Hello,

We make electronics teaching kits and sell them through school-supply dealers. Teachers keep asking for a small robot car that finds its way by ultrasound: it drives until something blocks it, stops, looks to both sides and takes the freer one. Pupils of 12 and over build it with hand tools, and the teacher solders the power leads. We expect to sell 3,000 kits a year.

Built and wired, it must fit a storage tray 270 mm long, 190 mm wide and 220 mm deep, and weigh at most 750 g with its cells. It should carry 0.3 kg of the pupils' own hardware, reach 0.5 m/s with it on a level classroom floor, run 2 hours on a charge, and turn round in a maze passage 350 mm wide. It must look at least 75 degrees to each side and finish both looks within 1.5 seconds.

Our lessons use the UNO R3 controller, so keep its hole and socket positions (2.54 mm pitch) and a USB mini-B socket. Schools have chargers for protected 18650 cells, 18.5 mm across and up to 70 mm long. Use two, giving 7.4 V, and let them come out without tools. The car must obey our 38 kHz infrared handsets and show its readings. One switch must cut everything. Some dealers want to add an up-and-down movement for the sensor later, so leave a place for it.

It lives indoors, in the dry, but pupils are rough. Pushing on a plug puts 20 N on the electronics, and a 20 N knock from the side on the sensor or its mount must not break it.

We have a laser cutter, printers, a small mill and lathe, a saw and a board assembly line. Outside we can call on moulders of plastic and rubber, sheet-metal shops, foundries, extruders and the usual component dealers.

Regards

The designer's answer:

**Turning round in a 350 mm passage**

The brief allows 0.75 kg of car, and I reckon with 0.68 kg. With the 0.3 kg payload that makes 0.98 kg, or 9.6 N on the floor.

The passage settles the drive. A steered front axle would have to shunt. Four driven wheels can turn on the spot, but they scrub. With axles 114 mm apart and a friction of 0.7, the drag is 0.7 x 9.6 x 0.057 = 0.38 N m. Over a 136 mm track that asks 0.049 N m of each wheel, more than twice what a small plastic gear motor is rated for. So I use two driven wheels and a swivel caster 114 mm behind them. The farthest point from the middle of the axle is then the caster's wheel when it trails straight back, at 140 mm, so the car turns in a 280 mm circle.

The motors are bought 48:1 gear motors: 200 rpm at 6 V, 0.02 N m rated and 0.08 N m at stall. On a 70 mm wheel that is pi x 0.07 x 200 / 60 = 0.73 m/s without load. With a rolling resistance of 3 per cent, each wheel needs 9.6 x 0.03 x 0.035 / 2 = 0.005 N m, a quarter of the rating. With the cells at 7.4 V the motor bridge leaves about 5.5 V, and the loaded car still makes about 0.6 m/s.

The motor shafts run in plain plastic bearings, and I allow 0.5 kg on each. The cells alone put 0.08 kg on the caster, so each motor gets at most (0.98 - 0.08) / 2 = 0.45 kg. The payload goes on the chassis over the axle, because further aft it makes the car swerve at speed. The cells go to the tail: nothing supports the nose, and their 90 g at 111 mm behind the axle help to keep it up.

**Two levels, with the cells underneath**

The controller, motor driver, display and cell holder need 55 + 60 + 36 + 41 = 192 mm in line. A turning sensor needs another 90 mm, and 282 mm is too long for the tray. Set in pairs behind the tyres they fit on one plate, but its tail corners would then swing a 314 mm circle, which leaves little of the passage. So there are two plates. The driver and the cells sit on the chassis, and the controller and display sit on a deck above, where pupils plug and read.

The cells set the deck's height. A cell's top lies 22.9 mm above the chassis. It must rise 12.6 mm to clear the holder's side, and screw heads hang 2.4 mm under the deck. That is 37.9 mm, so 35 mm posts would trap the cells and I take 40 mm. A ribbon under both cells lifts them out.

Both plates are laser-cut acrylic. At 3,000 a year the many slots and holes need no tool and can still change. The chassis is 5 mm thick, the deck 2.6 mm. The deck is screwed down on three posts, because the driver's supply leads turn in where a fourth would stand. Both plates have a hole for that fourth post. Two more posts hang from the deck's front and stand loose on the chassis, since the gearboxes under it leave no room for a screw there.

**Hanging the motors**

The motors lie under the chassis with their top faces against it, so the car's weight passes straight into the gearboxes. Bent steel brackets would hold them, but they add a second trade for a small load. I cut T-shaped tabs from 3 mm acrylic instead. They hang through the chassis, and two M3 x 30 bolts squeeze each gearbox between a pair. Short slots in the tabs give the bolts 0.5 mm each way for the plate's thickness. Extruded 5 mm sheet varies by 0.25 mm and suits this. Cast sheet can vary by 0.9 mm and doesn't.

The rims are moulded ABS, with two slides in the mould for the tyre's seat. They push onto the flatted shaft over six small ribs, crushed only over the last 1.8 mm, so a pupil can fit a wheel and take it off again (about 55 N, an estimate to be tested). The tyres are hollow moulded natural rubber, stretched 2 per cent onto the rim and driven by two ribs.

**A sensor that looks round**

Three fixed sensors would see three narrow beams and nothing between. One sensor on a 9 g servo sees any direction over 90 degrees each way. From ahead to one side, across and back is 360 degrees, or 0.72 s at the servo's 500 deg/s. About 30 g turns within 45 mm of the axis. Reaching full speed in 0.05 s takes at most 0.03 x 0.045² x 175 = 0.011 N m, against 0.06 N m rated.

A servo standing upright is 30 mm tall to the end of its spline, which puts the sensor's middle at least 40 mm above its foot. I turn the servo over and fix its horn to a base, so the case turns and the sensor rides beside it, 23 mm above the base. That shortens the lever of a knock. Two halves in moulded nylon (PA6) clamp the case. Their four skids run 0.4 mm above the base and bear on it when the head is hit, so the spline doesn't take all the tipping. The ears above the sensor carry a pivot pin and a horn pocket for the later tilt stage.

**Power and wires**

Two 2,600 mAh cells feed a 5 A main switch on the deck, then both boards. At 0.8 A running they last 2.6 / 0.8 = 3.2 h. A stalled motor draws 1 A. Each has a resettable fuse (not drawn) that holds 0.4 A and trips by 0.8 A, so a stall lasts seconds. The bridge chip is bolted to a sink sawn from aluminium 6063 profile, 8 mm from the cell holder, with a window in the board below and vents in the deck above. I estimate 65 °C there, to be tested. Pupils could reach it from the side, and metal that hot burns skin within seconds. So a guard, a sleeve of moulded nylon, hangs round the sink and the chip from the display's two front screws, 2 mm clear of the metal. It ends 5.7 mm above the driver board, too small a gap for a finger. The air comes in by the window, about 200 mm² between the fins, and leaves by the vents and a 2 mm slit under the deck, about 110 + 160 = 270 mm².

The three boards are FR4, assembled on the maker's line. Signal wires are single 2.54 mm jumpers, except the servo's lead with its three-way plug. The sensor's four rise in a high arch so that the head can turn. The motor leads come up through slots in the chassis. Motors, servo, sensor, display, caster, holder, posts and screws are bought.

**Building it**

Motors and tabs go in first, while the chassis is open, and each nut can be held by its flats. Then come the posts, holder, caster, driver and infrared receiver. The head is closed round its servo and screwed to the base from below, through a hole in the chassis. The deck is built up on the bench, with the guard and the two front posts under it, and lowered over the sink onto its other three posts. The driver's four logic plugs go on before the deck; wheels, the other jumpers, the cells and the power plug come last. The display's contrast is set from below with a 3 mm screwdriver, through holes that line up in the chassis, driver board and deck.

**Against the brief**

- Tray of 270 x 190 x 220 mm: met. 244 mm long with the head at its farthest reach and the caster trailing, about 168 mm wide over the power leads, about 188 mm high over the sensor's wires.
- Mass: not shown yet. I estimate 680 g of the 750 g allowed, without the clutch; a full kit has to be weighed.
- Payload of 0.3 kg: met at 0.45 kg a motor, over the axle only.
- Speed: met by calculation at 7.4 V, about 0.6 m/s loaded; near the end of a charge, under about 6.4 V, it falls below 0.5 m/s. Whether the cells stay above that for 2 hours has to be worked out.
- Running time of 2 hours: met by calculation, 3.2 h.
- Passage of 350 mm: met, 280 mm.
- Looking round: 90 degrees each way, met (75 asked). The 0.72 s leaves half of the 1.5 s for the echoes, but is to be tested with the wires on. So are the stopping distance and the software that takes the freer side.
- UNO R3 positions, mini-B socket, cells (the holder has room for 18.8 x 70.7 mm), readings: met. The infrared receiver looks forward, so the handset works from ahead. The single switch cuts all that the cells feed, but not a USB lead's 5 V. The buyer has yet to be asked whether each is enough. An add-on board fits the controller only with the jumper and servo plugs out, since they stand higher than its sockets.
- Hand tools: met as drawn, with screws, nuts, ties and push fits; the teacher solders only the power leads, the motors' among them.
- Place for a tilt stage: met by the ears' 4.5 mm pivot pin and horn pocket.
- 20 N on a plug: met on the deck by calculation, to be tested at the farthest port. On three posts alone the ports would overhang, and I estimate 35 to 55 MPa round the front post with the push at the servo's port, more at the far ports. So the two front posts stand on the chassis over the gearboxes. The longest span, on the left side, is then 110 mm, so a push midway puts about 6 x (20 x 110 / 4) / (30 x 2.6²) = 16 MPa in a 30 mm strip of deck. Even if a screw hole triples that to 49 MPa, acrylic breaks at about 70 MPa. The receiver's single screw and the sensor's ties have yet to be worked out for such a push.
- 20 N knock: missed for the gears by calculation, to be tested for the spline. I estimate up to 49 MPa in the spline. Only 11 mm from the pan axis, 20 N gives 0.22 N m, more than the servo's 0.18 N m stall, so the head is pushed round against its plastic gears. At the sensor's front, 40 mm out, it is 0.8 N m. The horn needs a friction clutch that slips between 0.06 and 0.18 N m; after a knock the head must then be set straight by hand.
- 3,000 a year: the processes suit it; not costed.

The posts bear on bare acrylic without washers, so their screws must only be nipped up. Before release a torque limit must be found that pupils can keep to, or washers added.

**Next**

All four hold up the release, and the clutch isn't in the model below yet:

1. Measure the sink and the cells on a long drive, with the guard on.
2. Push on the farthest port.
3. Design the clutch: its friction faces, its spring, and how it carries the head where the horn is now screwed fast. Then knock the sensor.
4. Find the torque limit for the posts' screws, or add washers.

design.py (build123d, millimetres) builds the pieces and their assembly, and ends with product, the parts list, where each made piece names the folder of its shop programs. Part 1 of 3:

FILE: design.py
"""Ultrasonic obstacle-avoiding robot car. The nose points to -x, the robot's left is -y, the axle lies over the origin."""
import math

from build123d import *


# Bought TT gear motor, 48:1
GEARBOX_H, GEARBOX_T = 22.5, 18.8
GEARBOX_NOSE, GEARBOX_TAIL = 11.3, 26.3  # before and behind the shaft
SHAFT_D, SHAFT_FLAT, SHAFT_OUT = 5.4, 3.7, 9
BOLT_X, BOLT_PITCH = 20.5, 17.5
MOTOR_D, MOTOR_FLAT, MOTOR_END = 20.2, 15.1, 51
HOOK_X = 33  # the strap's hooks

# Wheels
TYRE_D, TYRE_W, TYRE_WALL = 70, 27, 2.8
TREAD_PITCHES, TREAD_DEPTH, GROOVE_W, CROSS_GROOVE_W = 26, 0.9, 0.8, 1.5
TREAD_GROOVES = (1.8, 5.2, 8.6)  # each side of the middle
CROWN_R = 90
RIM_D, RIM_W, RIM_SEAT_D, RIM_BORE_D, LIP_T = 55, 26, 52, 47.2, 1.1
BEAD_W, BEAD_STRETCH = 2.6, 0.55  # the tyre is stretched 2 % onto its seat
KEY_W, KEY_H = 3, 1.1  # two ribs on the seat drive the tyre
SPOKES, SPOKE_FRONT, SPOKE_BACK, SPOKE_WALL = 5, 11, 5, 1.5
WINDOW_APEX, WINDOW_ANGLE, WINDOW_R = 9.2, 43, 6.5
LEDGE_D, LEDGE_Z = 43.5, 7  # ring behind the spokes' ends
DISH_D, DISH_Z, CAP_D, CAP_Z = 17, 7.5, 9.5, 10.3
HUB_D, HUB_END, HUB_PLAY = 8.6, -17.5, 0.1
RIB_R, RIB_CRUSH, RIB_PITCH = 0.5, 0.1, 2.2  # six ribs in the hub are crushed by the shaft, 0.2 across each pair
RIB_GRIP, RIB_RAMP = 1.8, 0.6  # they are crushed only at their far end and guide before it: about 55 N puts a wheel on or takes it off
TRACK = 136
AXLE_Z = TYRE_D / 2

# Chassis
PLATE_T = 5  # extruded sheet, +-0.25 to ISO 7823-2
PLATE_Z = AXLE_Z + GEARBOX_H / 2
TOP = PLATE_Z + PLATE_T
WAIST, NOSE_X, NOSE_R, WING_X, WING_Y = 52, -84.5, 150, -50, 76.5
TAIL_X, TAIL_R = 133, 110
PLATE_HOLE = 3.6  # about the least that the beam cuts in this thickness
TAB_T, TAB_W, TAB_L, TAB_HEAD_W, TAB_HEAD_H, TAB_PLAY = 3, 13, 30, 18, 4, 0.3  # the tabs are of extruded sheet, 3 +-0.15 to ISO 7823-2
TAB_TAKE_UP = 0.4  # each way: the tabs are set down on the chassis, whatever its thickness
GEARBOX_Y = WAIST - TAB_T - GEARBOX_T  # inner face
TAB_Y = (GEARBOX_Y - TAB_T / 2, WAIST - TAB_T / 2)
CROSS_AT = (-3, 22.5)
SENSOR_SLOT, SENSOR_SLOT_TURN = (-63, 52), 60
SPARE_HOLES = [(-73, 46), (-65.5, 24), (-54, 54), (-69, 54.5), (-64, 61.5), (-39.5, 43), (-33.5, 41), (-26, 25), (39, 46.5), (45, 46.5), (60.5, 39)]
MIDDLE_HOLES = [(-18, 0), (-2, 0), (12.5, 0)]
WIRE_SLOT_X, WIRE_SLOT_Y, SLOT_STEP = 76, 43, 8.5

# Posts, M3 through, and screws
POST_AF, SHORT_POST, HEAD_POST, TALL_POST = 4.7, 10, 12, 40
SCREW_HEAD, NUT_H, LOCK_NUT_H, M3_HOLE, CUT_HOLE = 2.4, 2.4, 4, 3.2, 3.4
PCB, PITCH, PIN, PIN_HOLE, BAR_H, PIN_L, PLUG_L = 1.6, 2.54, 0.64, 1.0, 2.5, 6, 14
PIN_GRIP = PIN - 0.04  # the opening of whatever is pushed onto a pin

# Deck
DECK_T, DECK_W, DECK_X0, DECK_X1, DECK_R = 2.6, 103, -5.5, 122.5, 5
DECK_Z = TOP + TALL_POST
DECK_TOP = DECK_Z + DECK_T
DECK_POSTS = [(116, -48), (116, 48), (55, 48)]
DECK_PROPS = [(7, 45), (7, -36)]  # posts that hold the deck up under the ports; they stand loose on the chassis, over the gearboxes
DECK_SPARE = [(118, -35), (118, 35), (101, -31), (101, 31), (55, -48)]
UPPER_Z = DECK_TOP + SHORT_POST  # underside of the controller and the display
ACCESS_D, VENT_L, LEAD_HOLE = 5, 12, (89, -24)  # under the display

# Main switch in the cells' plus lead, on the open deck behind the display; about the underside of its flange
SPACER_D, SPACER_L = 6, 6
MAIN_SWITCH = Location((105.5, 0, DECK_TOP + SPACER_L), (0, 0, 90))
MAIN_SWITCH_BODY, MAIN_SWITCH_LEVER, MAIN_SWITCH_TRAVEL = (12.7, 6.9, 5.5), (4, 3, 4), 4
MAIN_SWITCH_EARS, MAIN_SWITCH_FLANGE, MAIN_SWITCH_THREAD = 20, 0.6, 1.4
MAIN_SWITCH_LUGS, MAIN_SWITCH_LUG, MAIN_SWITCH_LUG_Z = (0, 4.7), 2, -4

# Controller: UNO R3 holes and socket rows, in the board's own coordinates
UNO = Location((53, -28.5, UPPER_Z), (0, 0, 90))
UNO_OUTLINE = [(-0.5, -1.2), (66, -1.2), (66, 2.5), (68.6, 5), (68.6, 38), (66, 40.5), (66, 52.3), (64.5, 53.8), (-0.5, 53.8)]
UNO_HOLES = [(15.24, 50.8), (66.04, 7.62), (66.04, 35.56), (13.97, 2.54)]  # the socket covers the last, whose post only bears
UNO_HEADERS = {  # first pin, pins in a row, rows, turn
    "high": ((18.8, 50.8), 10, 1, 0), "low": ((45.72, 50.8), 8, 1, 0), "power": ((27.94, 2.54), 8, 1, 0), "analog": ((50.8, 2.54), 6, 1, 0),
    "ports": ((26.3, 41.9), 14, 3, 0), "inputs": ((45.5, 6.3), 6, 3, 0), "serial": ((61.9, 39.4), 4, 1, 90), "i2c": ((61, 6.3), 4, 1, 90),
    "isp": ((63.63, 30.48), 3, 2, -90), "usb isp": ((1.7, 48.7), 3, 2, 0)}
JACK_AT, JACK_FRONT, JACK_AXIS = (11.4, 7.62), 13.7, 6.5
JACK_TABS = [(0, 0, 90), (-6, 0, 90), (-3, -4.7, 0)]
USB_AT, USB_PEGS = (5, 38.5), 4.4
SWITCH_AT, SWITCH_GRID = (15.5, 29.5), (2.5, 3.3)
SWITCH_BODY, SWITCH_LEVER, SWITCH_TRAVEL = (9, 4, 3.5), (1.8, 1.8, 2), 2
RESET_AT, MCU_AT, COIL_AT = (65.2, 17), (47, 25.5), (15.5, 21.5)
TANTALUM_AT = [(19.5, 13.5), (19.5, 9.3)]

# Motor driver, about the board's middle
DRIVER = Location((59, 0, TOP + SHORT_POST))
DRIVER_L, DRIVER_W, DRIVER_R, DRIVER_HOLES = 60, 59, 2.5, (52, 49)
DRIVER_HEADERS = {"jumpers": ((-17.6, -22.5), 6, 2, 0), "logic": ((-26, -9), 4, 1, 90), "regulator": ((-19, 17.5), 2, 1, 0)}
TERMINAL_PITCH, TERMINAL_HOLE, TERMINAL_ENTRY = 5, 1.3, (3.9, 3.5)
TERMINALS = {"left": ((21, -16.3), 90), "right": ((21, 16.3), 90), "supply": ((-25, 8), -90)}
SINK_X, SINK_W, SINK_BASE, SINK_FIN, SINK_FIN_T, SINK_L, SINK_FINS = 8, 22, 2.5, 13, 1.4, 24, (3.4, 10.3)
SINK_LAND = 4.5  # between the inner fins, for the screw's thread
SINK_CHANNEL = sum(SINK_FINS) / 2
AIR_WINDOW = (12, 2 * SINK_FINS[1] - SINK_FIN_T)  # in the board, under the fins
BRIDGE_ROWS, BRIDGE_HOLE_Z, BRIDGE_TAB = (-9.58, -4.5), 19, 1.6  # Multiwatt 15, from the back of its tab
GUARD_GAP, GUARD_WALL, GUARD_H, GUARD_EAR_W, GUARD_EAR_T = 2, 1.5, 22.7, 10, 2  # hung from the display's front screws; the ears' thickness leaves a slit for the air under the deck
GUARD_NOTCH = (8.1, 10.3, 17.4)  # clears the motor terminals by 1

# Display, 1602
LCD = Location((83, 0, UPPER_Z + PCB), (0, 0, 90))
LCD_L, LCD_W, LCD_HOLES = 80, 36, (75, 31)
BEZEL_L, BEZEL_W, BEZEL_H = 71.3, 24.3, 7.2
LCD_PIN_1 = (-32, 15.5)
LCD_PLUG_AT, LCD_TRIMMER = (-33, 7.7, -7), (-SINK_CHANNEL, 6, -5.7)  # the trimmer is set from under the car, through the sink's left channel

# Infrared receiver, about its screw
IR_SCREW = tuple((Location(SENSOR_SLOT, SENSOR_SLOT_TURN) * Pos(-11, 0)).position)[:2]  # in the right sensor slot
IR_NUT_H, IR_WASHER = 1.6, 0.5
IR = Location((*IR_SCREW, TOP + IR_WASHER + IR_NUT_H), (0, 0, -15))
IR_L, IR_W, IR_HOLE_PITCH, IR_MARGIN, IR_HOLE = 22, 16, 10.6, 2.7, 2.2
IR_EYE_X, IR_HEADER_X = 8, 16.5
IR_SPARE = ((IR_EYE_X - PITCH, IR_HOLE_PITCH / 2 - PITCH), 3, 2, 90)  # two rows of plated holes for other sensors
ANGLED_H, ANGLED_REACH = 3.9, 1.5  # an angled header's pins: above the board, and where the plug stops

# Cell holder for two 18650, standing on the caster's screw heads
HOLDER = Location((111, 0, TOP + NUT_H), (0, 0, 90))
HOLDER_L, HOLDER_W, HOLDER_H, HOLDER_END, HOLDER_FLOOR = 76, 41, 19, 1.5, 2
HOLDER_SIDE, HOLDER_BOLTS, HOLDER_LIP = 14.6, 50, 8
SPRING_TURNS, SPRING_CONE = 3, 35  # each turn nests in the one before, so the holder takes protected cells up to 70 long
RIBBON_W, RIBBON_T, RIBBON_GROOVE, RIBBON_TAIL = 10, 0.2, 0.3, 25
CELL_D, CELL_L, CELL_PITCH = 18.5, 68, 19.7
CELL_Z, CELL_ROOM = HOLDER_FLOOR + CELL_D / 2, CELL_D + 0.3
CELL_PLUS = HOLDER_L / 2 - HOLDER_END - 1.2

# Caster, 25 mm
CASTER_X, CASTER_HOLES, CASTER_TRAIL, CASTER_D, CASTER_W, CASTER_TURN = 114, (24, 30), 13, 25, 13, -145
CASTER_Z = PLATE_Z - HEAD_POST
CASTER_SHEET, RACE_R, RACE_Z, BALL_D = 1, 9.5, -4.2, 2.4

# Head, about the pan axis on the base's top
PAN_X, PAN = -59, 56.5
BASE_L, BASE_W, BASE_T, BASE_HOLES, BASE_SHIFT = 38, 35, 3, (32, 28.6), -4.5
BASE = Location((PAN_X, 0, TOP + HEAD_POST + BASE_T))
HEAD = BASE * Rot(0, 0, PAN)
HORN_ARMS, HORN_W, HORN_T, HORN_SUNK, HORN_SCREW_Y, HORN_BOSS, SPLINE_BOSS = (16, 18), 4.4, 1.5, 1, 6.8, 3, 1
SERVO_L, SERVO_W, SERVO_EARS, SERVO_EAR_T, SERVO_AXIS = 22.8, 12.2, 32.3, 2.5, 6.1  # micro servo, 9 g
SERVO_UP, SERVO_DOWN, SERVO_COLLAR, SPLINE_D, SPLINE_H = 6.8, 15.9, 4, 4.8, 3
SERVO_Z = HORN_T - HORN_SUNK + SPLINE_H + SERVO_COLLAR + SERVO_UP
SERVO_LEAD_Z = SERVO_DOWN - 4
CAGE_WALL, CAGE_FRONT, CAGE_BACK, CAGE_Z0, CAGE_Z1, CAGE_PLAY = 2, -23.4, 12.8, 9.8, 20.5, 0.1
CAGE_Y, CAGE_SLIT = SERVO_W / 2, 0.4  # the halves stay apart, so that their screws squeeze the servo
CAGE_SCREWS = [(-20, 17.4), (9.5, 17.4)]
SKID_X, SKID_Y, SKID_TOP, SKID_GAP = 8.5, 10.5, 13, 0.4  # four skids just clear the base, and bear on it when the head is knocked
SHELF_BACK, SHELF_T = 6, 2
SHELF_TOP = [(CAGE_Y + CAGE_WALL, 24.5), (11, 24.8), (15, 26.6)]
EAR_Y, EAR_T, EAR_PEAK, EAR_PIVOT, EAR_R, EAR_EDGE = SHELF_TOP[-1][0], 2.3, (-11, 40.3), (-25.5, 38), 4.5, 0.5
TIE_HOLE, TIE_D = (-19.5, 30.5), 1.5
SONAR_L, SONAR_H, SONAR_Z, SONAR_CHIP = 45.5, 20.5, 22.75, 1.5  # HC-SR04
SONAR_X = CAGE_FRONT - SONAR_CHIP - PCB
SONAR = Location(Plane((SONAR_X, 0, SONAR_Z), x_dir=(0, -1, 0), z_dir=(-1, 0, 0)))
CAN_D, CAN_L, CAN_PITCH, SONAR_PIN_Y = 16.2, 13, 26.4, 8.7
SONAR_HOLES = (SONAR_L - 3.6, SONAR_H - 3.6)
DRAFT = 0.6
PAYLOAD = 0.3  # kg, an estimate: it keeps each motor's plain bearings under 0.5 kg. It rides on the chassis over the axle; further aft it makes the car swerve at speed

UP = (Align.CENTER, Align.CENTER, Align.MIN)
DOWN = (Align.CENTER, Align.CENTER, Align.MAX)
SIDES = (-1, 1)


def both_sides(points):
    return [(x, side * y) for x, y in points for side in SIDES]


def grid(pitches, place=Location()):
    return [tuple((place * Pos(a * pitches[0] / 2, b * pitches[1] / 2)).position)[:2] for a in SIDES for b in SIDES]


def header_place(header):
    return Location((*header[0], PCB), (0, 0, header[3]))


def header_pin(header, column, row=0):
    return header_place(header) * Pos(column * PITCH, row * PITCH)


def header_holes(headers):
    return [tuple(header_pin(h, c, r).position)[:2] for h in headers.values() for r in range(h[2]) for c in range(h[1])]


def terminal_place(name):
    return Location((*TERMINALS[name][0], PCB), (0, 0, TERMINALS[name][1]))


HEAD_POSTS = grid(BASE_HOLES, Pos(PAN_X + BASE_SHIFT, 0))
DRIVER_POSTS = grid(DRIVER_HOLES, DRIVER)
CASTER_POSTS = grid(CASTER_HOLES, Pos(CASTER_X, 0))
LCD_POSTS = grid(LCD_HOLES, LCD)
UNO_POSTS = [tuple((UNO * Pos(*hole)).position)[:2] for hole in UNO_HOLES]
HOLDER_SCREWS = both_sides([(HOLDER.position.X, HOLDER_BOLTS / 2)])
MAIN_SWITCH_SCREWS = both_sides([(MAIN_SWITCH.position.X, MAIN_SWITCH_EARS / 2)])
TRIMMER_AT = tuple((LCD * Pos(LCD_TRIMMER)).position)[:2]
BRIDGE_PINS = [(BRIDGE_ROWS[k % 2], (7 - k) * PITCH / 2) for k in range(15)]


# ---------------------------------------------------------------- laser-cut plates

def make_chassis():
    shoulder = (NOSE_X + NOSE_R - math.sqrt(NOSE_R ** 2 - WAIST ** 2), WAIST)
    corner = (TAIL_X - TAIL_R + math.sqrt(TAIL_R ** 2 - WAIST ** 2), WAIST)
    with BuildPart() as chassis:
        with BuildSketch() as plan:
            with BuildLine():
                nose = RadiusArc((NOSE_X, 0), shoulder, NOSE_R)
                TangentArc(shoulder, (WING_X, WING_Y), tangent=nose % 1)
                Polyline((WING_X, WING_Y), (WING_X, WAIST), corner)
                RadiusArc(corner, (TAIL_X, 0), TAIL_R)
                mirror(about=Plane.XZ)
            make_face()
            fillet(plan.vertices().filter_by(lambda v: abs(v.X - corner[0]) < 0.01), 5)
            fillet(plan.vertices().filter_by(lambda v: abs(v.Y) > WING_Y - 0.01), 1)
            with Locations(*both_sides([(BOLT_X, y) for y in TAB_Y])):  # slots and notches for the motor tabs
                Rectangle(TAB_W + TAB_PLAY, TAB_T + TAB_PLAY, mode=Mode.SUBTRACT)
            chamfer(plan.vertices().filter_by(lambda v: abs(abs(v.Y) - WAIST) < 0.01 and abs(v.X - BOLT_X) < TAB_W), 0.8)  # leads the outer tabs in
            with Locations(*both_sides([(BOLT_X, TAB_Y[0] - (TAB_T + LOCK_NUT_H) / 2)])):  # lets the upper nut down, with the jaws that hold its flats
                Rectangle(TAB_W - 1.5, LOCK_NUT_H + 2 * TAB_PLAY, mode=Mode.SUBTRACT)
            with Locations(*both_sides([CROSS_AT])):  # openings for encoder discs
                Rectangle(20.5, 6, mode=Mode.SUBTRACT)
                Rectangle(7, 14, mode=Mode.SUBTRACT)
            with Locations((28, 0)):
                Rectangle(13.5, 9, mode=Mode.SUBTRACT)
            with Locations(*both_sides([(-49, 25.5 + k * SLOT_STEP) for k in range(3)])):
                Rectangle(8.5, 4, mode=Mode.SUBTRACT)
            with Locations(*both_sides([(WIRE_SLOT_X + k * SLOT_STEP, WIRE_SLOT_Y) for k in range(3)])):
                Rectangle(4.5, 8.5, mode=Mode.SUBTRACT)
            with Locations(*both_sides([(66.5, 20)])):
                SlotOverall(13, PLATE_HOLE, rotation=90, mode=Mode.SUBTRACT)
            with Locations((-72, 0)):  # sensor slots along the nose
                SlotOverall(68, PLATE_HOLE, rotation=90, mode=Mode.SUBTRACT)
            for side in SIDES:
                with Locations((SENSOR_SLOT[0], side * SENSOR_SLOT[1])):
                    SlotOverall(33, PLATE_HOLE, rotation=side * SENSOR_SLOT_TURN, mode=Mode.SUBTRACT)
            with Locations((-54.5, 0)):  # reaches the horn's screw
                Circle(9, mode=Mode.SUBTRACT)
            with Locations(TRIMMER_AT):  # lets a screwdriver up to the display's contrast trimmer
                Circle(ACCESS_D / 2, mode=Mode.SUBTRACT)
            with Locations(*both_sides([(-20.5, 34), (30.5, 15)])):
                Circle(2.25, mode=Mode.SUBTRACT)
            with Locations(*HEAD_POSTS, *DRIVER_POSTS, *CASTER_POSTS, *HOLDER_SCREWS, *MIDDLE_HOLES, *both_sides([*DECK_POSTS[1:], *SPARE_HOLES])):
                Circle(PLATE_HOLE / 2, mode=Mode.SUBTRACT)
        extrude(amount=PLATE_T)
    return chassis.part


def make_deck():
    with BuildPart() as deck:
        with BuildSketch():
            with Locations(((DECK_X0 + DECK_X1) / 2, 0)):
                RectangleRounded(DECK_X1 - DECK_X0, DECK_W, DECK_R)
            with Locations(*DECK_POSTS, *DECK_PROPS, *DECK_SPARE, *UNO_POSTS, *LCD_POSTS, *MAIN_SWITCH_SCREWS):
                Circle(CUT_HOLE / 2, mode=Mode.SUBTRACT)
            with Locations(*both_sides([TRIMMER_AT])):  # vents over the heat sink's channels; the left one also reaches the contrast trimmer
                SlotOverall(VENT_L, ACCESS_D, mode=Mode.SUBTRACT)
            with Locations(LEAD_HOLE):  # for the main switch's leads
                Circle(ACCESS_D / 2, mode=Mode.SUBTRACT)
        extrude(amount=DECK_T)
    return deck.part


def make_motor_tab():
    """A T whose head lies on the chassis at y = 0."""
    with BuildPart() as tab:
        with BuildSketch() as outline:
            Rectangle(TAB_HEAD_W, TAB_HEAD_H, align=(Align.CENTER, Align.MIN))
            Rectangle(TAB_W, TAB_L, align=(Align.CENTER, Align.MAX))
            fillet(outline.vertices().group_by(Axis.Y)[0] + outline.vertices().group_by(Axis.Y)[-1], 1)
            with Locations(*[(0, AXLE_Z - TOP + side * BOLT_PITCH / 2) for side in SIDES]):
                SlotCenterToCenter(2 * TAB_TAKE_UP, M3_HOLE, rotation=90, mode=Mode.SUBTRACT)
        extrude(amount=TAB_T)
    return tab.part


# ---------------------------------------------------------------- wheels: the axis is z, the outer face is +z

def spoke_windows(apex):
    """Five rounded vees; they lean toward the hub as they rise, which drafts their sides."""
    reach, half = RIM_D / 2 - apex, math.tan(math.radians(WINDOW_ANGLE))
    with BuildPart() as window:
        with BuildSketch(Plane.XY.offset(SPOKE_BACK - 1)) as vee:
            Polygon((apex, 0), (apex + reach, -reach * half), (apex + reach, reach * half), align=None)
            fillet(vee.vertices().sort_by(Axis.X)[0], WINDOW_R)
        extrude(amount=RIM_W / 2, dir=(-0.03, 0, 1))
    return [Rot(0, 0, (k + 0.5) * 360 / SPOKES) * window.part for k in range(SPOKES)]


def make_rim():
    lip, seat, bore, ledge, face = RIM_D / 2, RIM_SEAT_D / 2, RIM_BORE_D / 2, LEDGE_D / 2, RIM_W / 2
    shaft_end = GEARBOX_Y + GEARBOX_T + SHAFT_OUT - TRACK / 2
    with BuildPart() as pockets:  # the spokes are hollow behind
        with BuildSketch(Plane.XZ):
            Polygon((DISH_D / 2 + 1.8, SPOKE_BACK), (bore - 0.5, SPOKE_BACK), (bore - 0.8, SPOKE_FRONT - 2.8), (DISH_D / 2 + 1.9, SPOKE_FRONT - 2), align=None)
        revolve(axis=Axis.Z)
        add(spoke_windows(WINDOW_APEX - SPOKE_WALL / math.sin(math.radians(WINDOW_ANGLE))), mode=Mode.SUBTRACT)
    with BuildPart() as rim:
        with BuildSketch(Plane.XZ) as disc:  # spoke disc with its dish, cap and hub
            Polygon((0, HUB_END), (HUB_D / 2, HUB_END), (HUB_D / 2 + 0.25, SPOKE_BACK), (bore + 1.5, SPOKE_BACK), (bore + 1.5, SPOKE_FRONT - 1), (DISH_D / 2 + 0.3, SPOKE_FRONT),
                    (DISH_D / 2 - 0.6, DISH_Z), (CAP_D / 2 + 0.1, DISH_Z), (CAP_D / 2, CAP_Z), (0, CAP_Z), align=None)
            fillet(disc.vertices().filter_by(lambda v: 1 < v.X < DISH_D and v.Y > 0), 0.6)
        revolve(axis=Axis.Z)
        add(spoke_windows(WINDOW_APEX), mode=Mode.SUBTRACT)
        spoke_face = rim.faces().filter_by(GeomType.CONE).filter_by(lambda f: f.center().Z > SPOKE_FRONT - 1).sort_by(SortBy.AREA)[-1]
        fillet(spoke_face.outer_wire().edges().filter_by(GeomType.CIRCLE, reverse=True), 0.7)
        with BuildSketch(Plane.XZ) as barrel:  # with a lip at each face
            Polygon((ledge, SPOKE_BACK), (bore, SPOKE_BACK), (bore + 0.5, -face), (lip, -face), (lip, LIP_T - face), (seat, LIP_T + 0.3 - face), (seat, face - LIP_T - 0.3), (lip, face - LIP_T),
                    (lip, face), (bore + 0.5, face), (bore - 0.1, LEDGE_Z + 0.4), (ledge + 0.05, LEDGE_Z), align=None)
            front = barrel.vertices().group_by(Axis.Y)[-1].sort_by(Axis.X)
            fillet(front[0], 1.6)
            fillet(front[1], 0.7)
            fillet(barrel.vertices().filter_by(lambda v: bore - 0.2 < v.X < bore + 0.1 and 0 < v.Y < LEDGE_Z + 1), 0.8)
            chamfer(barrel.vertices().group_by(Axis.Y)[0].sort_by(Axis.X)[0], 1)  # clears the heads of the motor's bolts
        revolve(axis=Axis.Z)
        with PolarLocations(seat, 2):
            Box(2 * KEY_H, KEY_W, RIM_W - LIP_T)
        add(pockets.part, mode=Mode.SUBTRACT)
        with Locations((0, 0, DISH_Z)), PolarLocations(6.5, SPOKES, 180 / SPOKES):  # mock wheel nuts
            Cone(0.9, 0.8, 1.2, align=UP)
        with BuildSketch(Plane.XY.offset(HUB_END)):  # takes the TT motor's 5.4 shaft with 3.7 flats
            Circle(SHAFT_D / 2 + HUB_PLAY)
            Rectangle(SHAFT_FLAT + 2 * HUB_PLAY, HUB_D, mode=Mode.INTERSECT)
        extrude(amount=shaft_end - HUB_END, mode=Mode.SUBTRACT)
        chamfer(rim.faces().sort_by(Axis.Z)[0].inner_wires()[0].edges(), 0.4)
        on_flat, on_round = SHAFT_FLAT / 2 - RIB_CRUSH + RIB_R, SHAFT_D / 2 - RIB_CRUSH + RIB_R
        with Locations(*both_sides([(-on_flat, RIB_PITCH / 2), (on_flat, RIB_PITCH / 2), (0, on_round)])):
            with Locations((0, 0, HUB_END + 1.4)):
                Cylinder(RIB_R - RIB_CRUSH, shaft_end - HUB_END - 1.4, align=UP)
                Cone(RIB_R / 2, RIB_R - RIB_CRUSH, 0.9, align=DOWN)  # lead-in
            with Locations((0, 0, shaft_end - RIB_GRIP)):
                Cylinder(RIB_R, RIB_GRIP, align=UP)
                Cone(RIB_R - RIB_CRUSH, RIB_R, RIB_RAMP, align=DOWN)
        with Locations((0, 0, shaft_end)):
            Cone(1.7, 1.5, CAP_Z - 2 - shaft_end, align=UP, mode=Mode.SUBTRACT)
    return rim.part


def crown(z):
    """The tread's radius at z from its middle."""
    return TYRE_D / 2 - CROWN_R + math.sqrt(CROWN_R ** 2 - z ** 2)


def make_tyre():
    side, bead, shoulder = TYRE_W / 2, RIM_SEAT_D / 2 - BEAD_STRETCH, TYRE_W / 2 - 1.8
    lip_z = RIM_W / 2 - LIP_T
    inner = lip_z - 0.3 - BEAD_W
    with BuildPart() as tyre:
        with BuildSketch(Plane.XZ):
            with BuildLine():
                tread = RadiusArc((crown(0), 0), (crown(shoulder), shoulder), -CROWN_R)
                TangentArc(tread @ 1, (crown(shoulder) - 2.2, side), tangent=tread % 1)
                Polyline((crown(shoulder) - 2.2, side), (RIM_D / 2 + 1, side), (RIM_D / 2 + 0.35, side - 0.6), (RIM_D / 2 + 0.1, lip_z), (bead, lip_z - 0.4),
                         (bead, inner), (bead + 1.4, inner), (bead + 3.4, side - TYRE_WALL + 0.2), (crown(shoulder) - TYRE_WALL + 0.2, side - TYRE_WALL))
                RadiusArc((crown(shoulder) - TYRE_WALL + 0.2, side - TYRE_WALL), (crown(0) - TYRE_WALL, 0), CROWN_R)
                mirror(about=Plane.XZ)
            make_face()
            with Locations(*[(crown(z), s * z) for z in TREAD_GROOVES for s in SIDES]):
                Rectangle(2 * TREAD_DEPTH, GROOVE_W, mode=Mode.SUBTRACT)
        revolve(axis=Axis.Z)
        with PolarLocations(RIM_SEAT_D / 2, 2):
            Box(2 * KEY_H, KEY_W, TYRE_W, mode=Mode.SUBTRACT)
        a, b, c = TREAD_GROOVES  # cross grooves: straight in the outer rows, slanting over the middle ones
        rows = [(0, 0, 2 * a, 40), *[(s * (a + b) / 2, s * 3.8, b - a, 22) for s in SIDES], *[(s * (b + c) / 2, s * 5, c - b, 0) for s in SIDES], *[(s * (c + side) / 2, s * 5.5, side - c + 0.4, 0) for s in SIDES]]
        for z, lead, width, slant in rows:
            with Locations(*[Rot(0, 0, lead + k * 360 / TREAD_PITCHES) * Pos(crown(z), 0, z) * Rot(0, -math.degrees(math.asin(z / CROWN_R)), 0) * Rot(-slant, 0, 0) for k in range(TREAD_PITCHES)]):
                Box(2 * TREAD_DEPTH - 0.3, CROSS_GROOVE_W, width / math.cos(math.radians(slant)) + 0.3, mode=Mode.SUBTRACT)
    return tyre.part


# ---------------------------------------------------------------- pan bracket

def horn_outline(play=0.0):
    with BuildSketch() as cross:
        SlotOverall(HORN_ARMS[0] + 2 * play, HORN_W + 2 * play)
        SlotOverall(HORN_ARMS[1] + 2 * play, HORN_W + 2 * play, rotation=90)
        Circle(3.6 + play)
    return cross.sketch


def make_head_base():
    with BuildPart() as base:
        with BuildSketch(Plane.XY.offset(-BASE_T)):
            with Locations((BASE_SHIFT, 0)):
                RectangleRounded(BASE_L, BASE_W, 2.5)
        extrude(amount=BASE_T, taper=1)
        chamfer(base.faces().sort_by(Axis.Z)[-1].edges(), 0.3)
        extrude(horn_outline(0.1), amount=-HORN_SUNK, mode=Mode.SUBTRACT)  # keys the horn
        with Locations((BASE_SHIFT, 0)), GridLocations(*BASE_HOLES, 2, 2):
            Hole(M3_HOLE / 2)
        with Locations((0, 0, -BASE_T)), GridLocations(0, 2 * HORN_SCREW_Y, 1, 2):  # bosses for the horn's screws
            Cone(1.9, 2, HORN_BOSS, align=DOWN)
            Hole(0.65)
        with Locations((0, 0, -BASE_T)):  # the spline's screw draws base, horn and spline together
            Cone(2.9, 3, SPLINE_BOSS, align=DOWN)
        Hole(1.1)
    return base.part


def shelf_section(k):
    """The shelf's corners at the k-th point of its top; it narrows and rises toward the ear, for draft."""
    y, top = SHELF_TOP[k]
    under, draft = SHELF_TOP[0][1] - SHELF_T + (y - SHELF_TOP[0][0]) * 0.16, (y - SHELF_TOP[0][0]) * 0.02
    return [(CAGE_FRONT + draft, top), (CAGE_FRONT + draft, under), (SHELF_BACK - draft, under), (SHELF_BACK - draft, top)]


def bracket_half(screw_hole):
    """The right half: a wall beside the servo, two slotted blocks for its ears, two skids, a shelf and an ear."""
    across = lambda y: Plane.XZ.offset(-y)
    slot = (SERVO_Z - SERVO_EAR_T - CAGE_PLAY, SERVO_Z + CAGE_PLAY)
    with BuildPart() as half:
        with BuildSketch(across(CAGE_Y)):
            Polygon((CAGE_FRONT, CAGE_Z0), (CAGE_BACK, CAGE_Z0), (CAGE_BACK, CAGE_Z1), (SHELF_BACK, CAGE_Z1), (SHELF_BACK, SHELF_TOP[0][1]), (CAGE_FRONT, SHELF_TOP[0][1]), align=None)
        extrude(amount=CAGE_WALL, dir=(0, 1, 0))
        for outside, case, way in ((CAGE_FRONT, SERVO_AXIS - SERVO_L - CAGE_PLAY, -1), (CAGE_BACK, SERVO_AXIS + CAGE_PLAY, 1)):
            tip = case + way * (SERVO_EARS - SERVO_L) / 2
            with BuildSketch(across(CAGE_Y)):
                Polygon(*[(outside, CAGE_Z0), (case, CAGE_Z0), (case, slot[0]), (tip, slot[0]), (tip, slot[1]), (case, slot[1]), (case, CAGE_Z1), (outside, CAGE_Z1)][::-way], align=None)
            extrude(amount=CAGE_Y - CAGE_SLIT / 2, taper=DRAFT)
        with BuildSketch(across(CAGE_Y)), Locations(*[(side * SKID_X, SKID_GAP) for side in SIDES]):
            Rectangle(CAGE_WALL, SKID_TOP - SKID_GAP, align=(Align.CENTER, Align.MIN))
        extrude(amount=CAGE_Y - SKID_Y, taper=DRAFT)
        for k, (y, z) in enumerate(SHELF_TOP):
            with BuildSketch(across(y)):
                Polygon(*shelf_section(k), align=None)
        loft(ruled=True)
        fillet(half.edges().filter_by(Axis.X).filter_by(lambda e: abs(e.center().Y - SHELF_TOP[0][0]) + abs(e.center().Z - SHELF_TOP[0][1] + SHELF_T) < 0.01), 0.8)
        with BuildSketch(across(EAR_Y)):
            with BuildLine():
                nose, foot = CenterArc(EAR_PIVOT, EAR_R, 83, 187), shelf_section(2)
                Polyline(nose @ 1, (foot[0][0], (nose @ 1).Y), *foot[1:], EAR_PEAK, nose @ 0)
            make_face()
        extrude(amount=EAR_T, dir=(0, 1, 0))
        with BuildSketch(across(0)):
            with Locations(*CAGE_SCREWS):
                Circle(screw_hole / 2)
            with Locations(TIE_HOLE):
                Circle(1.4)
        extrude(amount=EAR_Y + EAR_T, dir=(0, 1, 0), mode=Mode.SUBTRACT)
    return half.part


def make_right_bracket():
    with BuildPart() as bracket:
        add(bracket_half(1.75))
        with BuildSketch(Plane.XZ.offset(-EAR_Y - EAR_T)):  # pad with a pocket for a tilt servo's horn
            with BuildLine():
                nose = CenterArc(EAR_PIVOT, EAR_R - 0.1, 83, 187)
                Polyline(nose @ 1, (EAR_PEAK[0] - 1, (nose @ 1).Y), (EAR_PEAK[0] - 1, EAR_PEAK[1] - 0.2), nose @ 0)
            make_face()
            with Locations(EAR_PIVOT):
                Circle(3.3, mode=Mode.SUBTRACT)
                with Locations((6, -0.6)):
                    SlotOverall(12, 3.8, mode=Mode.SUBTRACT)
        extrude(amount=EAR_T, dir=(0, 1, 0))
        fillet(bracket.faces().sort_by(Axis.Y)[-1].outer_wire().edges(), EAR_EDGE)
        with Locations(Location((EAR_PIVOT[0], EAR_Y, EAR_PIVOT[1]), (90, 0, 0))):
            Cylinder(2.4, 2 * EAR_T, mode=Mode.SUBTRACT)
    return bracket.part


def make_left_bracket():
    with BuildPart() as bracket:
        add(mirror(bracket_half(2.4), about=Plane.XZ, mode=Mode.PRIVATE))
        fillet(bracket.faces().sort_by(Axis.Y)[0].outer_wire().edges(), EAR_EDGE)
        with Locations(Location((EAR_PIVOT[0], -EAR_Y, EAR_PIVOT[1]), (90, 0, 0))):  # hollow pivot pin for a tilt stage
            Cylinder(2.25, EAR_T + 2.7, align=UP)
            Cylinder(1, EAR_T + 2.7, align=UP, mode=Mode.SUBTRACT)
    return bracket.part


# ---------------------------------------------------------------- circuit boards, bare, and the heat sink

def make_controller_board():
    with BuildPart() as board:
        with BuildSketch():
            Polygon(*UNO_OUTLINE, align=None)
            with Locations(*UNO_HOLES):
                Circle(M3_HOLE / 2, mode=Mode.SUBTRACT)
            with Locations(*header_holes(UNO_HEADERS), *[(USB_AT[0], USB_AT[1] + side * USB_PEGS / 2) for side in SIDES]):
                Circle(PIN_HOLE / 2, mode=Mode.SUBTRACT)
            with Locations(SWITCH_AT), GridLocations(*SWITCH_GRID, 3, 2):
                Circle(0.45, mode=Mode.SUBTRACT)
            with Locations(JACK_AT), Locations(*[Location((x, y), turn) for x, y, turn in JACK_TABS]):
                SlotOverall(3, 1, mode=Mode.SUBTRACT)
        extrude(amount=PCB)
    return board.part


def make_driver_board():
    with BuildPart() as board:
        with BuildSketch():
            RectangleRounded(DRIVER_L, DRIVER_W, DRIVER_R)
            with GridLocations(*DRIVER_HOLES, 2, 2):
                Circle(M3_HOLE / 2, mode=Mode.SUBTRACT)
            with Locations(*header_holes(DRIVER_HEADERS), *[(SINK_X + x, y) for x, y in BRIDGE_PINS]):
                Circle(PIN_HOLE / 2, mode=Mode.SUBTRACT)
            with Locations(*[Location(at, turn) for at, turn in TERMINALS.values()]), GridLocations(TERMINAL_PITCH, 0, 2, 1):
                Circle(TERMINAL_HOLE / 2, mode=Mode.SUBTRACT)
            with Locations((SINK_X + SINK_LAND + AIR_WINDOW[0] / 2, 0)):
                RectangleRounded(*AIR_WINDOW, 1, mode=Mode.SUBTRACT)
        extrude(amount=PCB)
    return board.part


def make_receiver_board():
    with BuildPart() as board:
        with BuildSketch():
            with Locations((-IR_MARGIN, -IR_MARGIN)):
                Rectangle(IR_L, IR_W, align=Align.MIN)
            with Locations((0, 0), (0, IR_HOLE_PITCH)):
                Circle(IR_HOLE / 2, mode=Mode.SUBTRACT)
            with Locations((IR_EYE_X, IR_HOLE_PITCH / 2), (IR_HEADER_X, IR_HOLE_PITCH / 2)), GridLocations(0, PITCH, 1, 3):
                Circle(PIN_HOLE / 2, mode=Mode.SUBTRACT)
            with Locations(*header_holes({"spare": IR_SPARE})):
                Circle(PIN_HOLE / 2, mode=Mode.SUBTRACT)
        extrude(amount=PCB)
    return board.part


def sink_section():
    with BuildSketch() as section:
        Rectangle(SINK_BASE, SINK_W, align=(Align.MIN, Align.CENTER))
        Rectangle(SINK_LAND, 2 * SINK_FINS[0], align=(Align.MIN, Align.CENTER))
        with Locations(*both_sides([(SINK_BASE, y) for y in SINK_FINS])):
            Rectangle(SINK_FIN, SINK_FIN_T, align=(Align.MIN, Align.CENTER))
    return section.sketch


def make_heat_sink():
    with BuildPart() as sink:
        extrude(sink_section(), amount=SINK_L)
        with Locations(Location((0, 0, BRIDGE_HOLE_Z), (0, 90, 0))):
            Cylinder(1.5, SINK_LAND, align=UP, mode=Mode.SUBTRACT)  # M3
    return sink.part


def make_sink_guard():
    """A moulded sleeve round sink and bridge, open above and below. z runs down from the deck's underside, x from the back of the bridge."""
    front, rear = -BRIDGE_TAB - 3 - GUARD_GAP, SINK_BASE + SINK_FIN + GUARD_GAP  # the bridge's body is 3 thick
    middle, length, width = (front + rear) / 2, rear - front, SINK_W + 2 * GUARD_GAP
    x, y, z = GUARD_NOTCH
    with BuildPart() as guard:
        with BuildSketch(Plane.XY.offset(GUARD_EAR_T)), Locations((middle, 0)):
            RectangleRounded(length + 2 * GUARD_WALL, width + 2 * GUARD_WALL, 1 + GUARD_WALL)
        extrude(amount=GUARD_H - GUARD_EAR_T, taper=DRAFT)
        with BuildSketch(), Locations((LCD_POSTS[1][0] - DRIVER.position.X - SINK_X, 0)):  # ears
            SlotCenterToCenter(LCD_HOLES[0], GUARD_EAR_W, rotation=90)
            with GridLocations(0, LCD_HOLES[0], 1, 2):
                Circle(M3_HOLE / 2, mode=Mode.SUBTRACT)
        extrude(amount=GUARD_EAR_T)
        with BuildSketch(), Locations((middle, 0)):
            RectangleRounded(length, width, 1)
        extrude(amount=GUARD_H + 1, taper=DRAFT, mode=Mode.SUBTRACT)
        with Locations(*[(x, side * (y + 5), z) for side in SIDES]):
            Box(20, 10, 10, align=(Align.MIN, Align.CENTER, Align.MIN), mode=Mode.SUBTRACT)
    return guard.part


# ---------------------------------------------------------------- bought: fasteners

def cross_screw(d, length, head_d, head_h, point=0.0):
    tip = [(0, -length), (0.1 * d, -length), (d / 2, point - length)] if point else [(0, -length), (0.38 * d, -length), (d / 2, 0.12 * d - length)]
    with BuildPart() as screw:
        with BuildSketch(Plane.XZ):
            with BuildLine():
                Polyline((0.29 * head_d, head_h), (0, head_h), *tip, (d / 2, 0), (head_d / 2, 0), (head_d / 2, 0.45 * head_h))
                SagittaArc((head_d / 2, 0.45 * head_h), (0.29 * head_d, head_h), -0.1 * head_h)
            make_face()
        revolve(axis=Axis.Z)
        with Locations(*[Location((0, 0, head_h), (0, 0, turn)) for turn in (0, 90)]):
            Box(0.52 * head_d, 0.13 * head_d, 1.1 * head_h, mode=Mode.SUBTRACT)
    return screw.part


def make_pan_screw(length):
    return cross_screw(3, length, 5.6, SCREW_HEAD)


def hexagon(across, length, bore):
    with BuildPart() as bar:
        with BuildSketch():
            RegularPolygon(across / 2, 6, major_radius=False)
        extrude(amount=length)
        with BuildSketch(Plane.XZ):
            Polygon((bore / 2, 0), (across * 0.49, 0), (across * 0.6, across * 0.064), (across * 0.6, length - across * 0.064), (across * 0.49, length), (bore / 2, length), align=None)
        revolve(axis=Axis.Z, mode=Mode.INTERSECT)
    return bar.part


def lock_nut(across, height, whole, bore):
    with BuildPart() as nut:
        add(hexagon(across, height, bore))
        with Locations((0, 0, height)):
            Cylinder(0.47 * across, whole - height, align=UP)  # collar with the nylon ring
        fillet(nut.faces().sort_by(Axis.Z)[-1].edges(), 0.075 * across)
        Hole(bore / 2)
    return nut.part


def make_post(length):
    return hexagon(POST_AF, length, 3)


def make_spacer():
    with BuildPart() as spacer:
        Cylinder(SPACER_D / 2, SPACER_L, align=UP)
        chamfer(spacer.edges().filter_by(GeomType.CIRCLE), 0.2)
        Hole(M3_HOLE / 2)
    return spacer.part


def make_washer():
    with BuildPart() as washer:
        Cylinder(3, IR_WASHER, align=UP)
        Hole(1.1)
    return washer.part


def tie(side):
    """Through the ear, over the sonar's top edge, round a can, under the lower edge and back."""
    r, front, top, under = TIE_D / 2, SONAR_X - TIE_D / 2 - 0.05, SONAR_Z + SONAR_H / 2 + TIE_D / 2 + 0.1, SONAR_Z - SONAR_H / 2 - TIE_D / 2 - 0.1
    hx, hz = TIE_HOLE
    turns = [(front - 1.6 * min(1, max(0, (480 - a) / 240)), CAN_PITCH / 2 + (CAN_D / 2 + r + 0.03) * math.cos(math.radians(a)), SONAR_Z + (CAN_D / 2 + r + 0.03) * math.sin(math.radians(a))) for a in range(180, 571, 30)]
    path = [(hx, EAR_Y + EAR_T + 1.2, hz), (hx, EAR_Y + 1, hz), (hx - 0.6, EAR_Y - 1.5, hz + 0.8), (SONAR_X + 3.3, 10.8, top - 0.2), (SONAR_X + 1.4, 9.3, top + 0.1), (SONAR_X - 0.5, 8.3, top - 0.1), (front - 1.5, 7, top - 2.6), (front - 1.7, 5.2, SONAR_Z + 4.5),
            *turns, (front - 0.1, 7.8, SONAR_Z - 7.6), (front - 0.2, 9.8, under + 1.3), (SONAR_X + 0.4, 12, under - 0.1), (SONAR_X + 2.8, 15, under + 0.4), (hx - 2, EAR_Y + 2.3, SONAR_Z - 7), (hx - 0.8, EAR_Y + EAR_T + 0.9, SONAR_Z - 3), (hx, EAR_Y + EAR_T + 1, SONAR_Z + 1), (hx, EAR_Y + EAR_T + 1.5, hz - 4), (hx, EAR_Y + EAR_T + 1.7, hz - 2)]
    with BuildPart() as wire:
        with BuildLine():
            run = Spline(*[(x, side * y, z) for x, y, z in path])
        with BuildSketch(Plane(run @ 0, z_dir=run % 0)):
            Circle(r)
        sweep()
        with Locations((hx, side * (EAR_Y + EAR_T + 1.7), hz - 0.8)):
            Box(3, 3, 3.6)  # the twisted ends
    return wire.part


# ---------------------------------------------------------------- bought: gear motor, with the shaft on z and the motor at -x

def make_gearbox():
    with BuildPart() as box:
        with Locations(((GEARBOX_NOSE - GEARBOX_TAIL) / 2, 0)):
            Box(GEARBOX_NOSE + GEARBOX_TAIL, GEARBOX_H, GEARBOX_T, align=UP)
        fillet(box.edges().filter_by(Axis.Z).group_by(Axis.X)[-1], 4)
        chamfer(box.faces().sort_by(Axis.Z)[-1].edges() + box.faces().sort_by(Axis.Z)[0].edges(), 0.5)
        with BuildSketch(Plane.YZ.offset(-GEARBOX_TAIL)):  # collar round the motor
            with Locations((0, GEARBOX_T / 2)):
                Circle(GEARBOX_H / 2 - 0.1)
                Rectangle(GEARBOX_H, MOTOR_FLAT + 2, mode=Mode.INTERSECT)
                Circle(MOTOR_D / 2, mode=Mode.SUBTRACT)
                Rectangle(GEARBOX_H, 5.8, mode=Mode.SUBTRACT)
            with Locations((0, 1.35), (0, GEARBOX_T - 1.35)):
                Rectangle(13.6, 1)
        extrude(amount=-10)
        with Locations(*[(-(GEARBOX_TAIL + HOOK_X) / 2, side * (MOTOR_D / 2 + 0.55), GEARBOX_T / 2) for side in SIDES]):
            Box(HOOK_X - GEARBOX_TAIL, 1, 2.6)  # hooks for the strap
        with Locations((0, 0, GEARBOX_T)):
            Cylinder(4.5, 0.8)
        with Locations((-11, 0)):
            Cylinder(2, 2, align=DOWN)  # locating peg
        with Locations(*both_sides([(-BOLT_X, BOLT_PITCH / 2)])):
            Hole(1.55)
        Hole(SHAFT_D / 2 + 0.05)
    return box.part


def motor_section():
    with BuildSketch() as section:
        Circle(MOTOR_D / 2)
        Rectangle(MOTOR_D, MOTOR_FLAT, mode=Mode.INTERSECT)
    return section.sketch


def make_motor_can():
    with BuildPart() as can:
        with BuildSketch(Plane.YZ.offset(-GEARBOX_TAIL)), Locations((0, GEARBOX_T / 2)):
            add(motor_section())
        extrude(amount=GEARBOX_TAIL - MOTOR_END + 6)
    return can.part


def make_motor_cap():
    with BuildPart() as cap:
        with BuildSketch(Plane.YZ.offset(6 - MOTOR_END)), Locations((0, GEARBOX_T / 2)):
            add(motor_section())
        extrude(amount=-4)
        with Locations(Location((2 - MOTOR_END, 0, GEARBOX_T / 2), (0, -90, 0))):
            Cylinder(4.8, 2, align=UP)  # rear bearing
    return cap.part


def make_motor_tags():
    with BuildPart() as tags:
        with Locations(*[(4 - MOTOR_END, side * 4, (GEARBOX_T - MOTOR_FLAT) / 2) for side in SIDES]):
            Box(0.4, 2.2, 2.4, align=DOWN)
    return tags.part


def make_motor_strap():
    with BuildPart() as strap:
        with BuildSketch(Plane.XY.offset(GEARBOX_T / 2 - 2.7)) as band:
            with Locations((-MOTOR_END - 0.9, 0)):
                Rectangle(MOTOR_END - HOOK_X + 4.9, MOTOR_D + 1.9, align=(Align.MIN, Align.CENTER))
            fillet(band.vertices().group_by(Axis.X)[0], 2.5)
            with Locations((MOTOR_D - MOTOR_END, 0)):
                RectangleRounded(2 * MOTOR_D, MOTOR_D + 0.1, 1.6, mode=Mode.SUBTRACT)
        extrude(amount=5.4)
        with Locations((-HOOK_X, 0, GEARBOX_T / 2)):
            Box(10, GEARBOX_H + 1, 2.6, align=(Align.MIN, Align.CENTER, Align.CENTER), mode=Mode.SUBTRACT)
    return strap.part


def make_motor_shaft():
    with BuildPart() as shaft:
        with BuildSketch(Plane.XY.offset(-SHAFT_OUT)):
            Circle(SHAFT_D / 2)
            Rectangle(SHAFT_FLAT, SHAFT_D, mode=Mode.INTERSECT)
        extrude(amount=GEARBOX_T + 2 * SHAFT_OUT)
        chamfer(shaft.faces().sort_by(Axis.Z)[0].edges() + shaft.faces().sort_by(Axis.Z)[-1].edges(), 0.3)
        Cylinder(SHAFT_D / 2, GEARBOX_T, align=UP)
        with Locations((0, 0, -SHAFT_OUT), (0, 0, GEARBOX_T + SHAFT_OUT)):
            Cylinder(0.9, 14, mode=Mode.SUBTRACT)
    return shaft.part


# ---------------------------------------------------------------- bought: servo, with the ears' underside on z = 0

def make_servo_case():
    mid = SERVO_AXIS - SERVO_L / 2
    with BuildPart() as case:
        with Locations((mid, 0, -SERVO_DOWN)):
            Box(SERVO_L, SERVO_W, SERVO_UP + SERVO_DOWN, align=UP)
        fillet(case.edges(), 0.6)
        with BuildSketch(Plane.XY.offset(5.5 - SERVO_DOWN)), Locations((mid, 0)):  # seam of the bottom cover
            Rectangle(SERVO_L + 1, SERVO_W + 1)
            Rectangle(SERVO_L - 0.5, SERVO_W - 0.5, mode=Mode.SUBTRACT)
        extrude(amount=0.25, mode=Mode.SUBTRACT)
        with BuildSketch(), Locations((mid, 0)):
            RectangleRounded(SERVO_EARS, SERVO_W, 1)
            with GridLocations(27.8, 0, 2, 1):
                Circle(1, mode=Mode.SUBTRACT)
        extrude(amount=SERVO_EAR_T)
        with BuildSketch(Plane.XY.offset(SERVO_UP)):
            Circle(5.8)
            with Locations((-6.6, 0)):
                Circle(2.8)
        extrude(amount=SERVO_COLLAR)
        with Locations((0, 0, SERVO_UP + SERVO_COLLAR)):
            Hole(SPLINE_D / 2 + 0.05, 2)
        with Locations((mid, 0, -SERVO_DOWN)), GridLocations(SERVO_L - 3.4, SERVO_W - 3.4, 2, 2):  # seats of the case screws
            Cylinder(1, 1, mode=Mode.SUBTRACT)
        with Locations((SERVO_AXIS, 0, -SERVO_LEAD_Z)):
            Box(3, 4, 1.7, mode=Mode.SUBTRACT)  # where the lead comes out
    return case.part


def make_servo_output():
    top = SERVO_UP + SERVO_COLLAR + SPLINE_H
    with BuildPart() as output:
        with Locations((0, 0, top)):
            Cylinder(SPLINE_D / 2, SPLINE_H + 2, align=DOWN)
            with PolarLocations(SPLINE_D / 2, 21):
                Box(0.5, 0.3, SPLINE_H - 0.4, align=DOWN, mode=Mode.SUBTRACT)
            Hole(1, 4.2)
    return output.part


def make_servo_horn():
    """Its arms' outer face lies on z = 0."""
    with BuildPart() as horn:
        extrude(horn_outline(), amount=HORN_T)
        Cylinder(3.6, HORN_T + SPLINE_H - 0.4, align=UP)
        with Locations((0, 0, HORN_T)):
            Cylinder(SPLINE_D / 2, SPLINE_H, align=UP, mode=Mode.SUBTRACT)
            with PolarLocations(SPLINE_D / 2, 21):
                Box(0.44, 0.28, SPLINE_H - 0.5, align=UP)
        Hole(1.1)
        with Locations(*both_sides([(0, HORN_SCREW_Y)])):
            Hole(0.85)
        with Locations((-6, 0), (6, 0)):
            Hole(0.5)
    return horn.part


# ---------------------------------------------------------------- bought: sonar, with the board's front on z = 0 and the pins at +y

def make_sonar_board():
    with BuildPart() as board:
        Box(SONAR_L, SONAR_H, PCB, align=DOWN)
        with GridLocations(*SONAR_HOLES, 2, 2):
            Hole(1)
        with Locations((0, SONAR_PIN_Y)), GridLocations(PITCH, 0, 4, 1):
            Hole(PIN_HOLE / 2)
    return board.part

def make_sonar_chips():
    with BuildPart() as chips:
        with Locations((-14, 0, -PCB), (0, -3, -PCB), (14, 0, -PCB)):
            Box(4, 9.5, SONAR_CHIP, align=DOWN)
        with Locations((0, SONAR_PIN_Y, -PCB)):
            Box(4 * PITCH, PITCH, BAR_H, align=DOWN)
        with Locations((0, SONAR_PIN_Y)), GridLocations(PITCH, 0, 4, 1):
            Box(PIN, PIN, 12, mode=Mode.SUBTRACT)
    return chips.part


def angled_pins(count):
    """They stand in a row along x on a board whose face is z = 0, and bend toward +y."""
    with BuildPart() as pins:
        with GridLocations(PITCH, 0, count, 1):
            with Locations((0, 0, -PCB - 1)):
                Box(PIN, PIN, PCB + 1 + ANGLED_H + PIN / 2, align=UP)
            with Locations((0, 0, ANGLED_H)):
                Box(PIN, ANGLED_REACH + PIN_L, PIN, align=(Align.CENTER, Align.MIN, Align.CENTER))
    return pins.part


def make_sonar_pins():
    """The header, from the board's back, with its solder and the tinned rings of the corner holes on the front."""
    with BuildPart() as pins:
        add(angled_pins(4))
        with Locations((0, 0, -PCB)):
            with GridLocations(PITCH, 0, 4, 1):
                Cone(0.5, 0.95, 0.8, align=DOWN)
            with Locations((0, -SONAR_PIN_Y)), GridLocations(*SONAR_HOLES, 2, 2):
                Cylinder(1.5, 0.1, align=DOWN)
                Hole(1)
    return pins.part


def make_sonar_can():
    r = CAN_D / 2
    with BuildPart() as can:
        with BuildSketch(Plane.XZ) as wall:
            Polygon((r - 0.6, 0), (r, 0), (r, CAN_L), (r - 1.5, CAN_L), (r - 1.5, CAN_L - 0.6), (r - 0.6, CAN_L - 0.6), align=None)
            fillet(wall.vertices().group_by(Axis.Y)[-1].sort_by(Axis.X)[-1], 0.6)
        revolve(axis=Axis.Z)
    return can.part


def make_sonar_transducer():
    r = CAN_D / 2
    with BuildPart() as liner:
        with BuildSketch(Plane.XZ):  # base, piezo disc with its cone, and the black liner
            Polygon((0, 0), (r - 0.6, 0), (r - 0.6, CAN_L - 0.6), (r - 1.5, CAN_L - 0.6), (r - 2, CAN_L - 4), (r - 2.6, CAN_L - 4), (r - 2.6, 3), (4, 3), (4, 4.5), (0.8, 4.5), (3.5, 7), (3.2, 7.2), (0, 5), align=None)
        revolve(axis=Axis.Z)
    return liner.part


def make_sonar_mesh():
    with BuildPart() as mesh:
        with BuildSketch(Plane.XY.offset(CAN_L - 4)):
            Circle(CAN_D / 2 - 2)
            with Locations(*[(x, y) for x in range(-5, 6) for y in range(-5, 6) if math.hypot(x, y) < 5.3]):
                Rectangle(0.65, 0.65, mode=Mode.SUBTRACT)
        extrude(amount=0.2)
    return mesh.part


def make_sonar_crystal():
    with BuildPart() as crystal:
        with BuildSketch():
            SlotOverall(10.2, 3.8)
        extrude(amount=3.5)
        fillet(crystal.faces().sort_by(Axis.Z)[-1].edges(), 0.5)
        with BuildSketch():
            SlotOverall(11, 4.6)
        extrude(amount=0.5)
    return crystal.part


# ---------------------------------------------------------------- bought: display, with the board's front on z = 0

def lcd_pins():
    return [(LCD_PIN_1[0] + k * PITCH, LCD_PIN_1[1]) for k in range(16)]


def make_display_board():
    with BuildPart() as board:
        Box(LCD_L, LCD_W, PCB, align=DOWN)
        with GridLocations(*LCD_HOLES, 2, 2):
            Hole(M3_HOLE / 2)
        with Locations(*lcd_pins()):
            Hole(PIN_HOLE / 2)
    return board.part


def make_display_bezel():
    with BuildPart() as bezel:
        Box(BEZEL_L, BEZEL_W, BEZEL_H, align=UP)
        fillet(bezel.faces().sort_by(Axis.Z)[-1].edges(), 0.6)
        Box(BEZEL_L - 1, BEZEL_W - 1, BEZEL_H - 0.5, align=UP, mode=Mode.SUBTRACT)
        with Locations((0, 0, BEZEL_H)):
            Box(64.5, 16, 2, mode=Mode.SUBTRACT)
            with GridLocations(0, 20, 1, 2):
                Box(62, 1, 0.5, mode=Mode.SUBTRACT)  # stiffening beads
        with GridLocations(24, 0, 3, 1):
            Box(17, BEZEL_W, 1.3, align=UP, mode=Mode.SUBTRACT)  # gaps between the twisted tabs
        Box(BEZEL_L, BEZEL_W - 3, 3.4, align=UP, mode=Mode.SUBTRACT)
        with Locations((-BEZEL_L / 2, 0, BEZEL_H)):
            Box(2, 9, 1.6, align=DOWN, mode=Mode.SUBTRACT)  # notch for the glass's seal
    return bezel.part


def make_display_glass():
    with BuildPart() as glass:
        with Locations((0, 0, 3.6)):
            Box(BEZEL_L - 1, BEZEL_W - 1, BEZEL_H - 4.1, align=UP)
        with Locations((0, 0, BEZEL_H - 0.5)), GridLocations(3.55, 5.95, 16, 2):
            Box(2.95, 5.55, 0.1, align=UP)  # character fields
    return glass.part


def make_display_contacts():
    with BuildPart() as strips:
        with GridLocations(0, BEZEL_W - 3.4, 1, 2):
            Box(BEZEL_L - 1, 2.4, 3.6, align=UP)
    return strips.part


def make_display_light():
    with BuildPart() as light:
        with BuildSketch():
            Polygon((0.5 - BEZEL_L / 2, -8), (BEZEL_L / 2, -8), (BEZEL_L / 2 + 3.5, -3), (BEZEL_L / 2 + 3.5, 3), (BEZEL_L / 2, 8), (0.5 - BEZEL_L / 2, 8), align=None)
        extrude(amount=3.2)
    return light.part


def make_display_backpack():
    x, back = LCD_PIN_1[0] + 7.5 * PITCH, -PCB - BAR_H
    with BuildPart() as backpack:
        with Locations((x, LCD_PIN_1[1], -PCB)):
            Box(16 * PITCH, PITCH, BAR_H, align=DOWN)
        with Locations((x, LCD_PLUG_AT[1], back)):
            Box(41.5, 19, PCB, align=DOWN)
        with Locations(LCD_TRIMMER):
            Box(6.5, 6.5, 4.6, align=DOWN)  # contrast trimmer
            with Locations(*[Location((0, 0, -4.6), (0, 0, turn)) for turn in (0, 90)]):
                Box(3, 0.7, 2, mode=Mode.SUBTRACT)
        with Locations((x - 6, 7, back - PCB)):
            Box(7.5, 10.3, 2.4, align=DOWN)  # port expander
        with Locations((LCD_PLUG_AT[0] + BAR_H / 2, LCD_PLUG_AT[1], back - PCB)):
            Box(BAR_H, 4 * PITCH, 2.6, align=DOWN)
    return backpack.part


def make_display_pins():
    with BuildPart() as pins:
        with Locations(*lcd_pins()):
            Box(PIN, PIN, PCB, align=DOWN)
            Cone(0.9, 0.3, 1.2, align=UP)  # solder
        with Locations(*both_sides([(BEZEL_L / 2 + 3.5, 2)])):  # the backlight's leads
            Box(0.4, 1.2, 2.4, align=(Align.MIN, Align.CENTER, Align.MIN))
            Box(0.8, 2, 0.6, align=(Align.MIN, Align.CENTER, Align.MIN))
        with Locations(LCD_PLUG_AT), GridLocations(0, PITCH, 1, 4):
            Box(PIN_L, PIN, PIN, align=(Align.MAX, Align.CENTER, Align.CENTER))
    return pins.part


# ---------------------------------------------------------------- bought: cell holder and cells, which lie along x

def holder_ends():
    return [Location((end * HOLDER_L / 2, side * CELL_PITCH / 2, CELL_Z), (0, end * 90, 0)) for end in SIDES for side in SIDES]
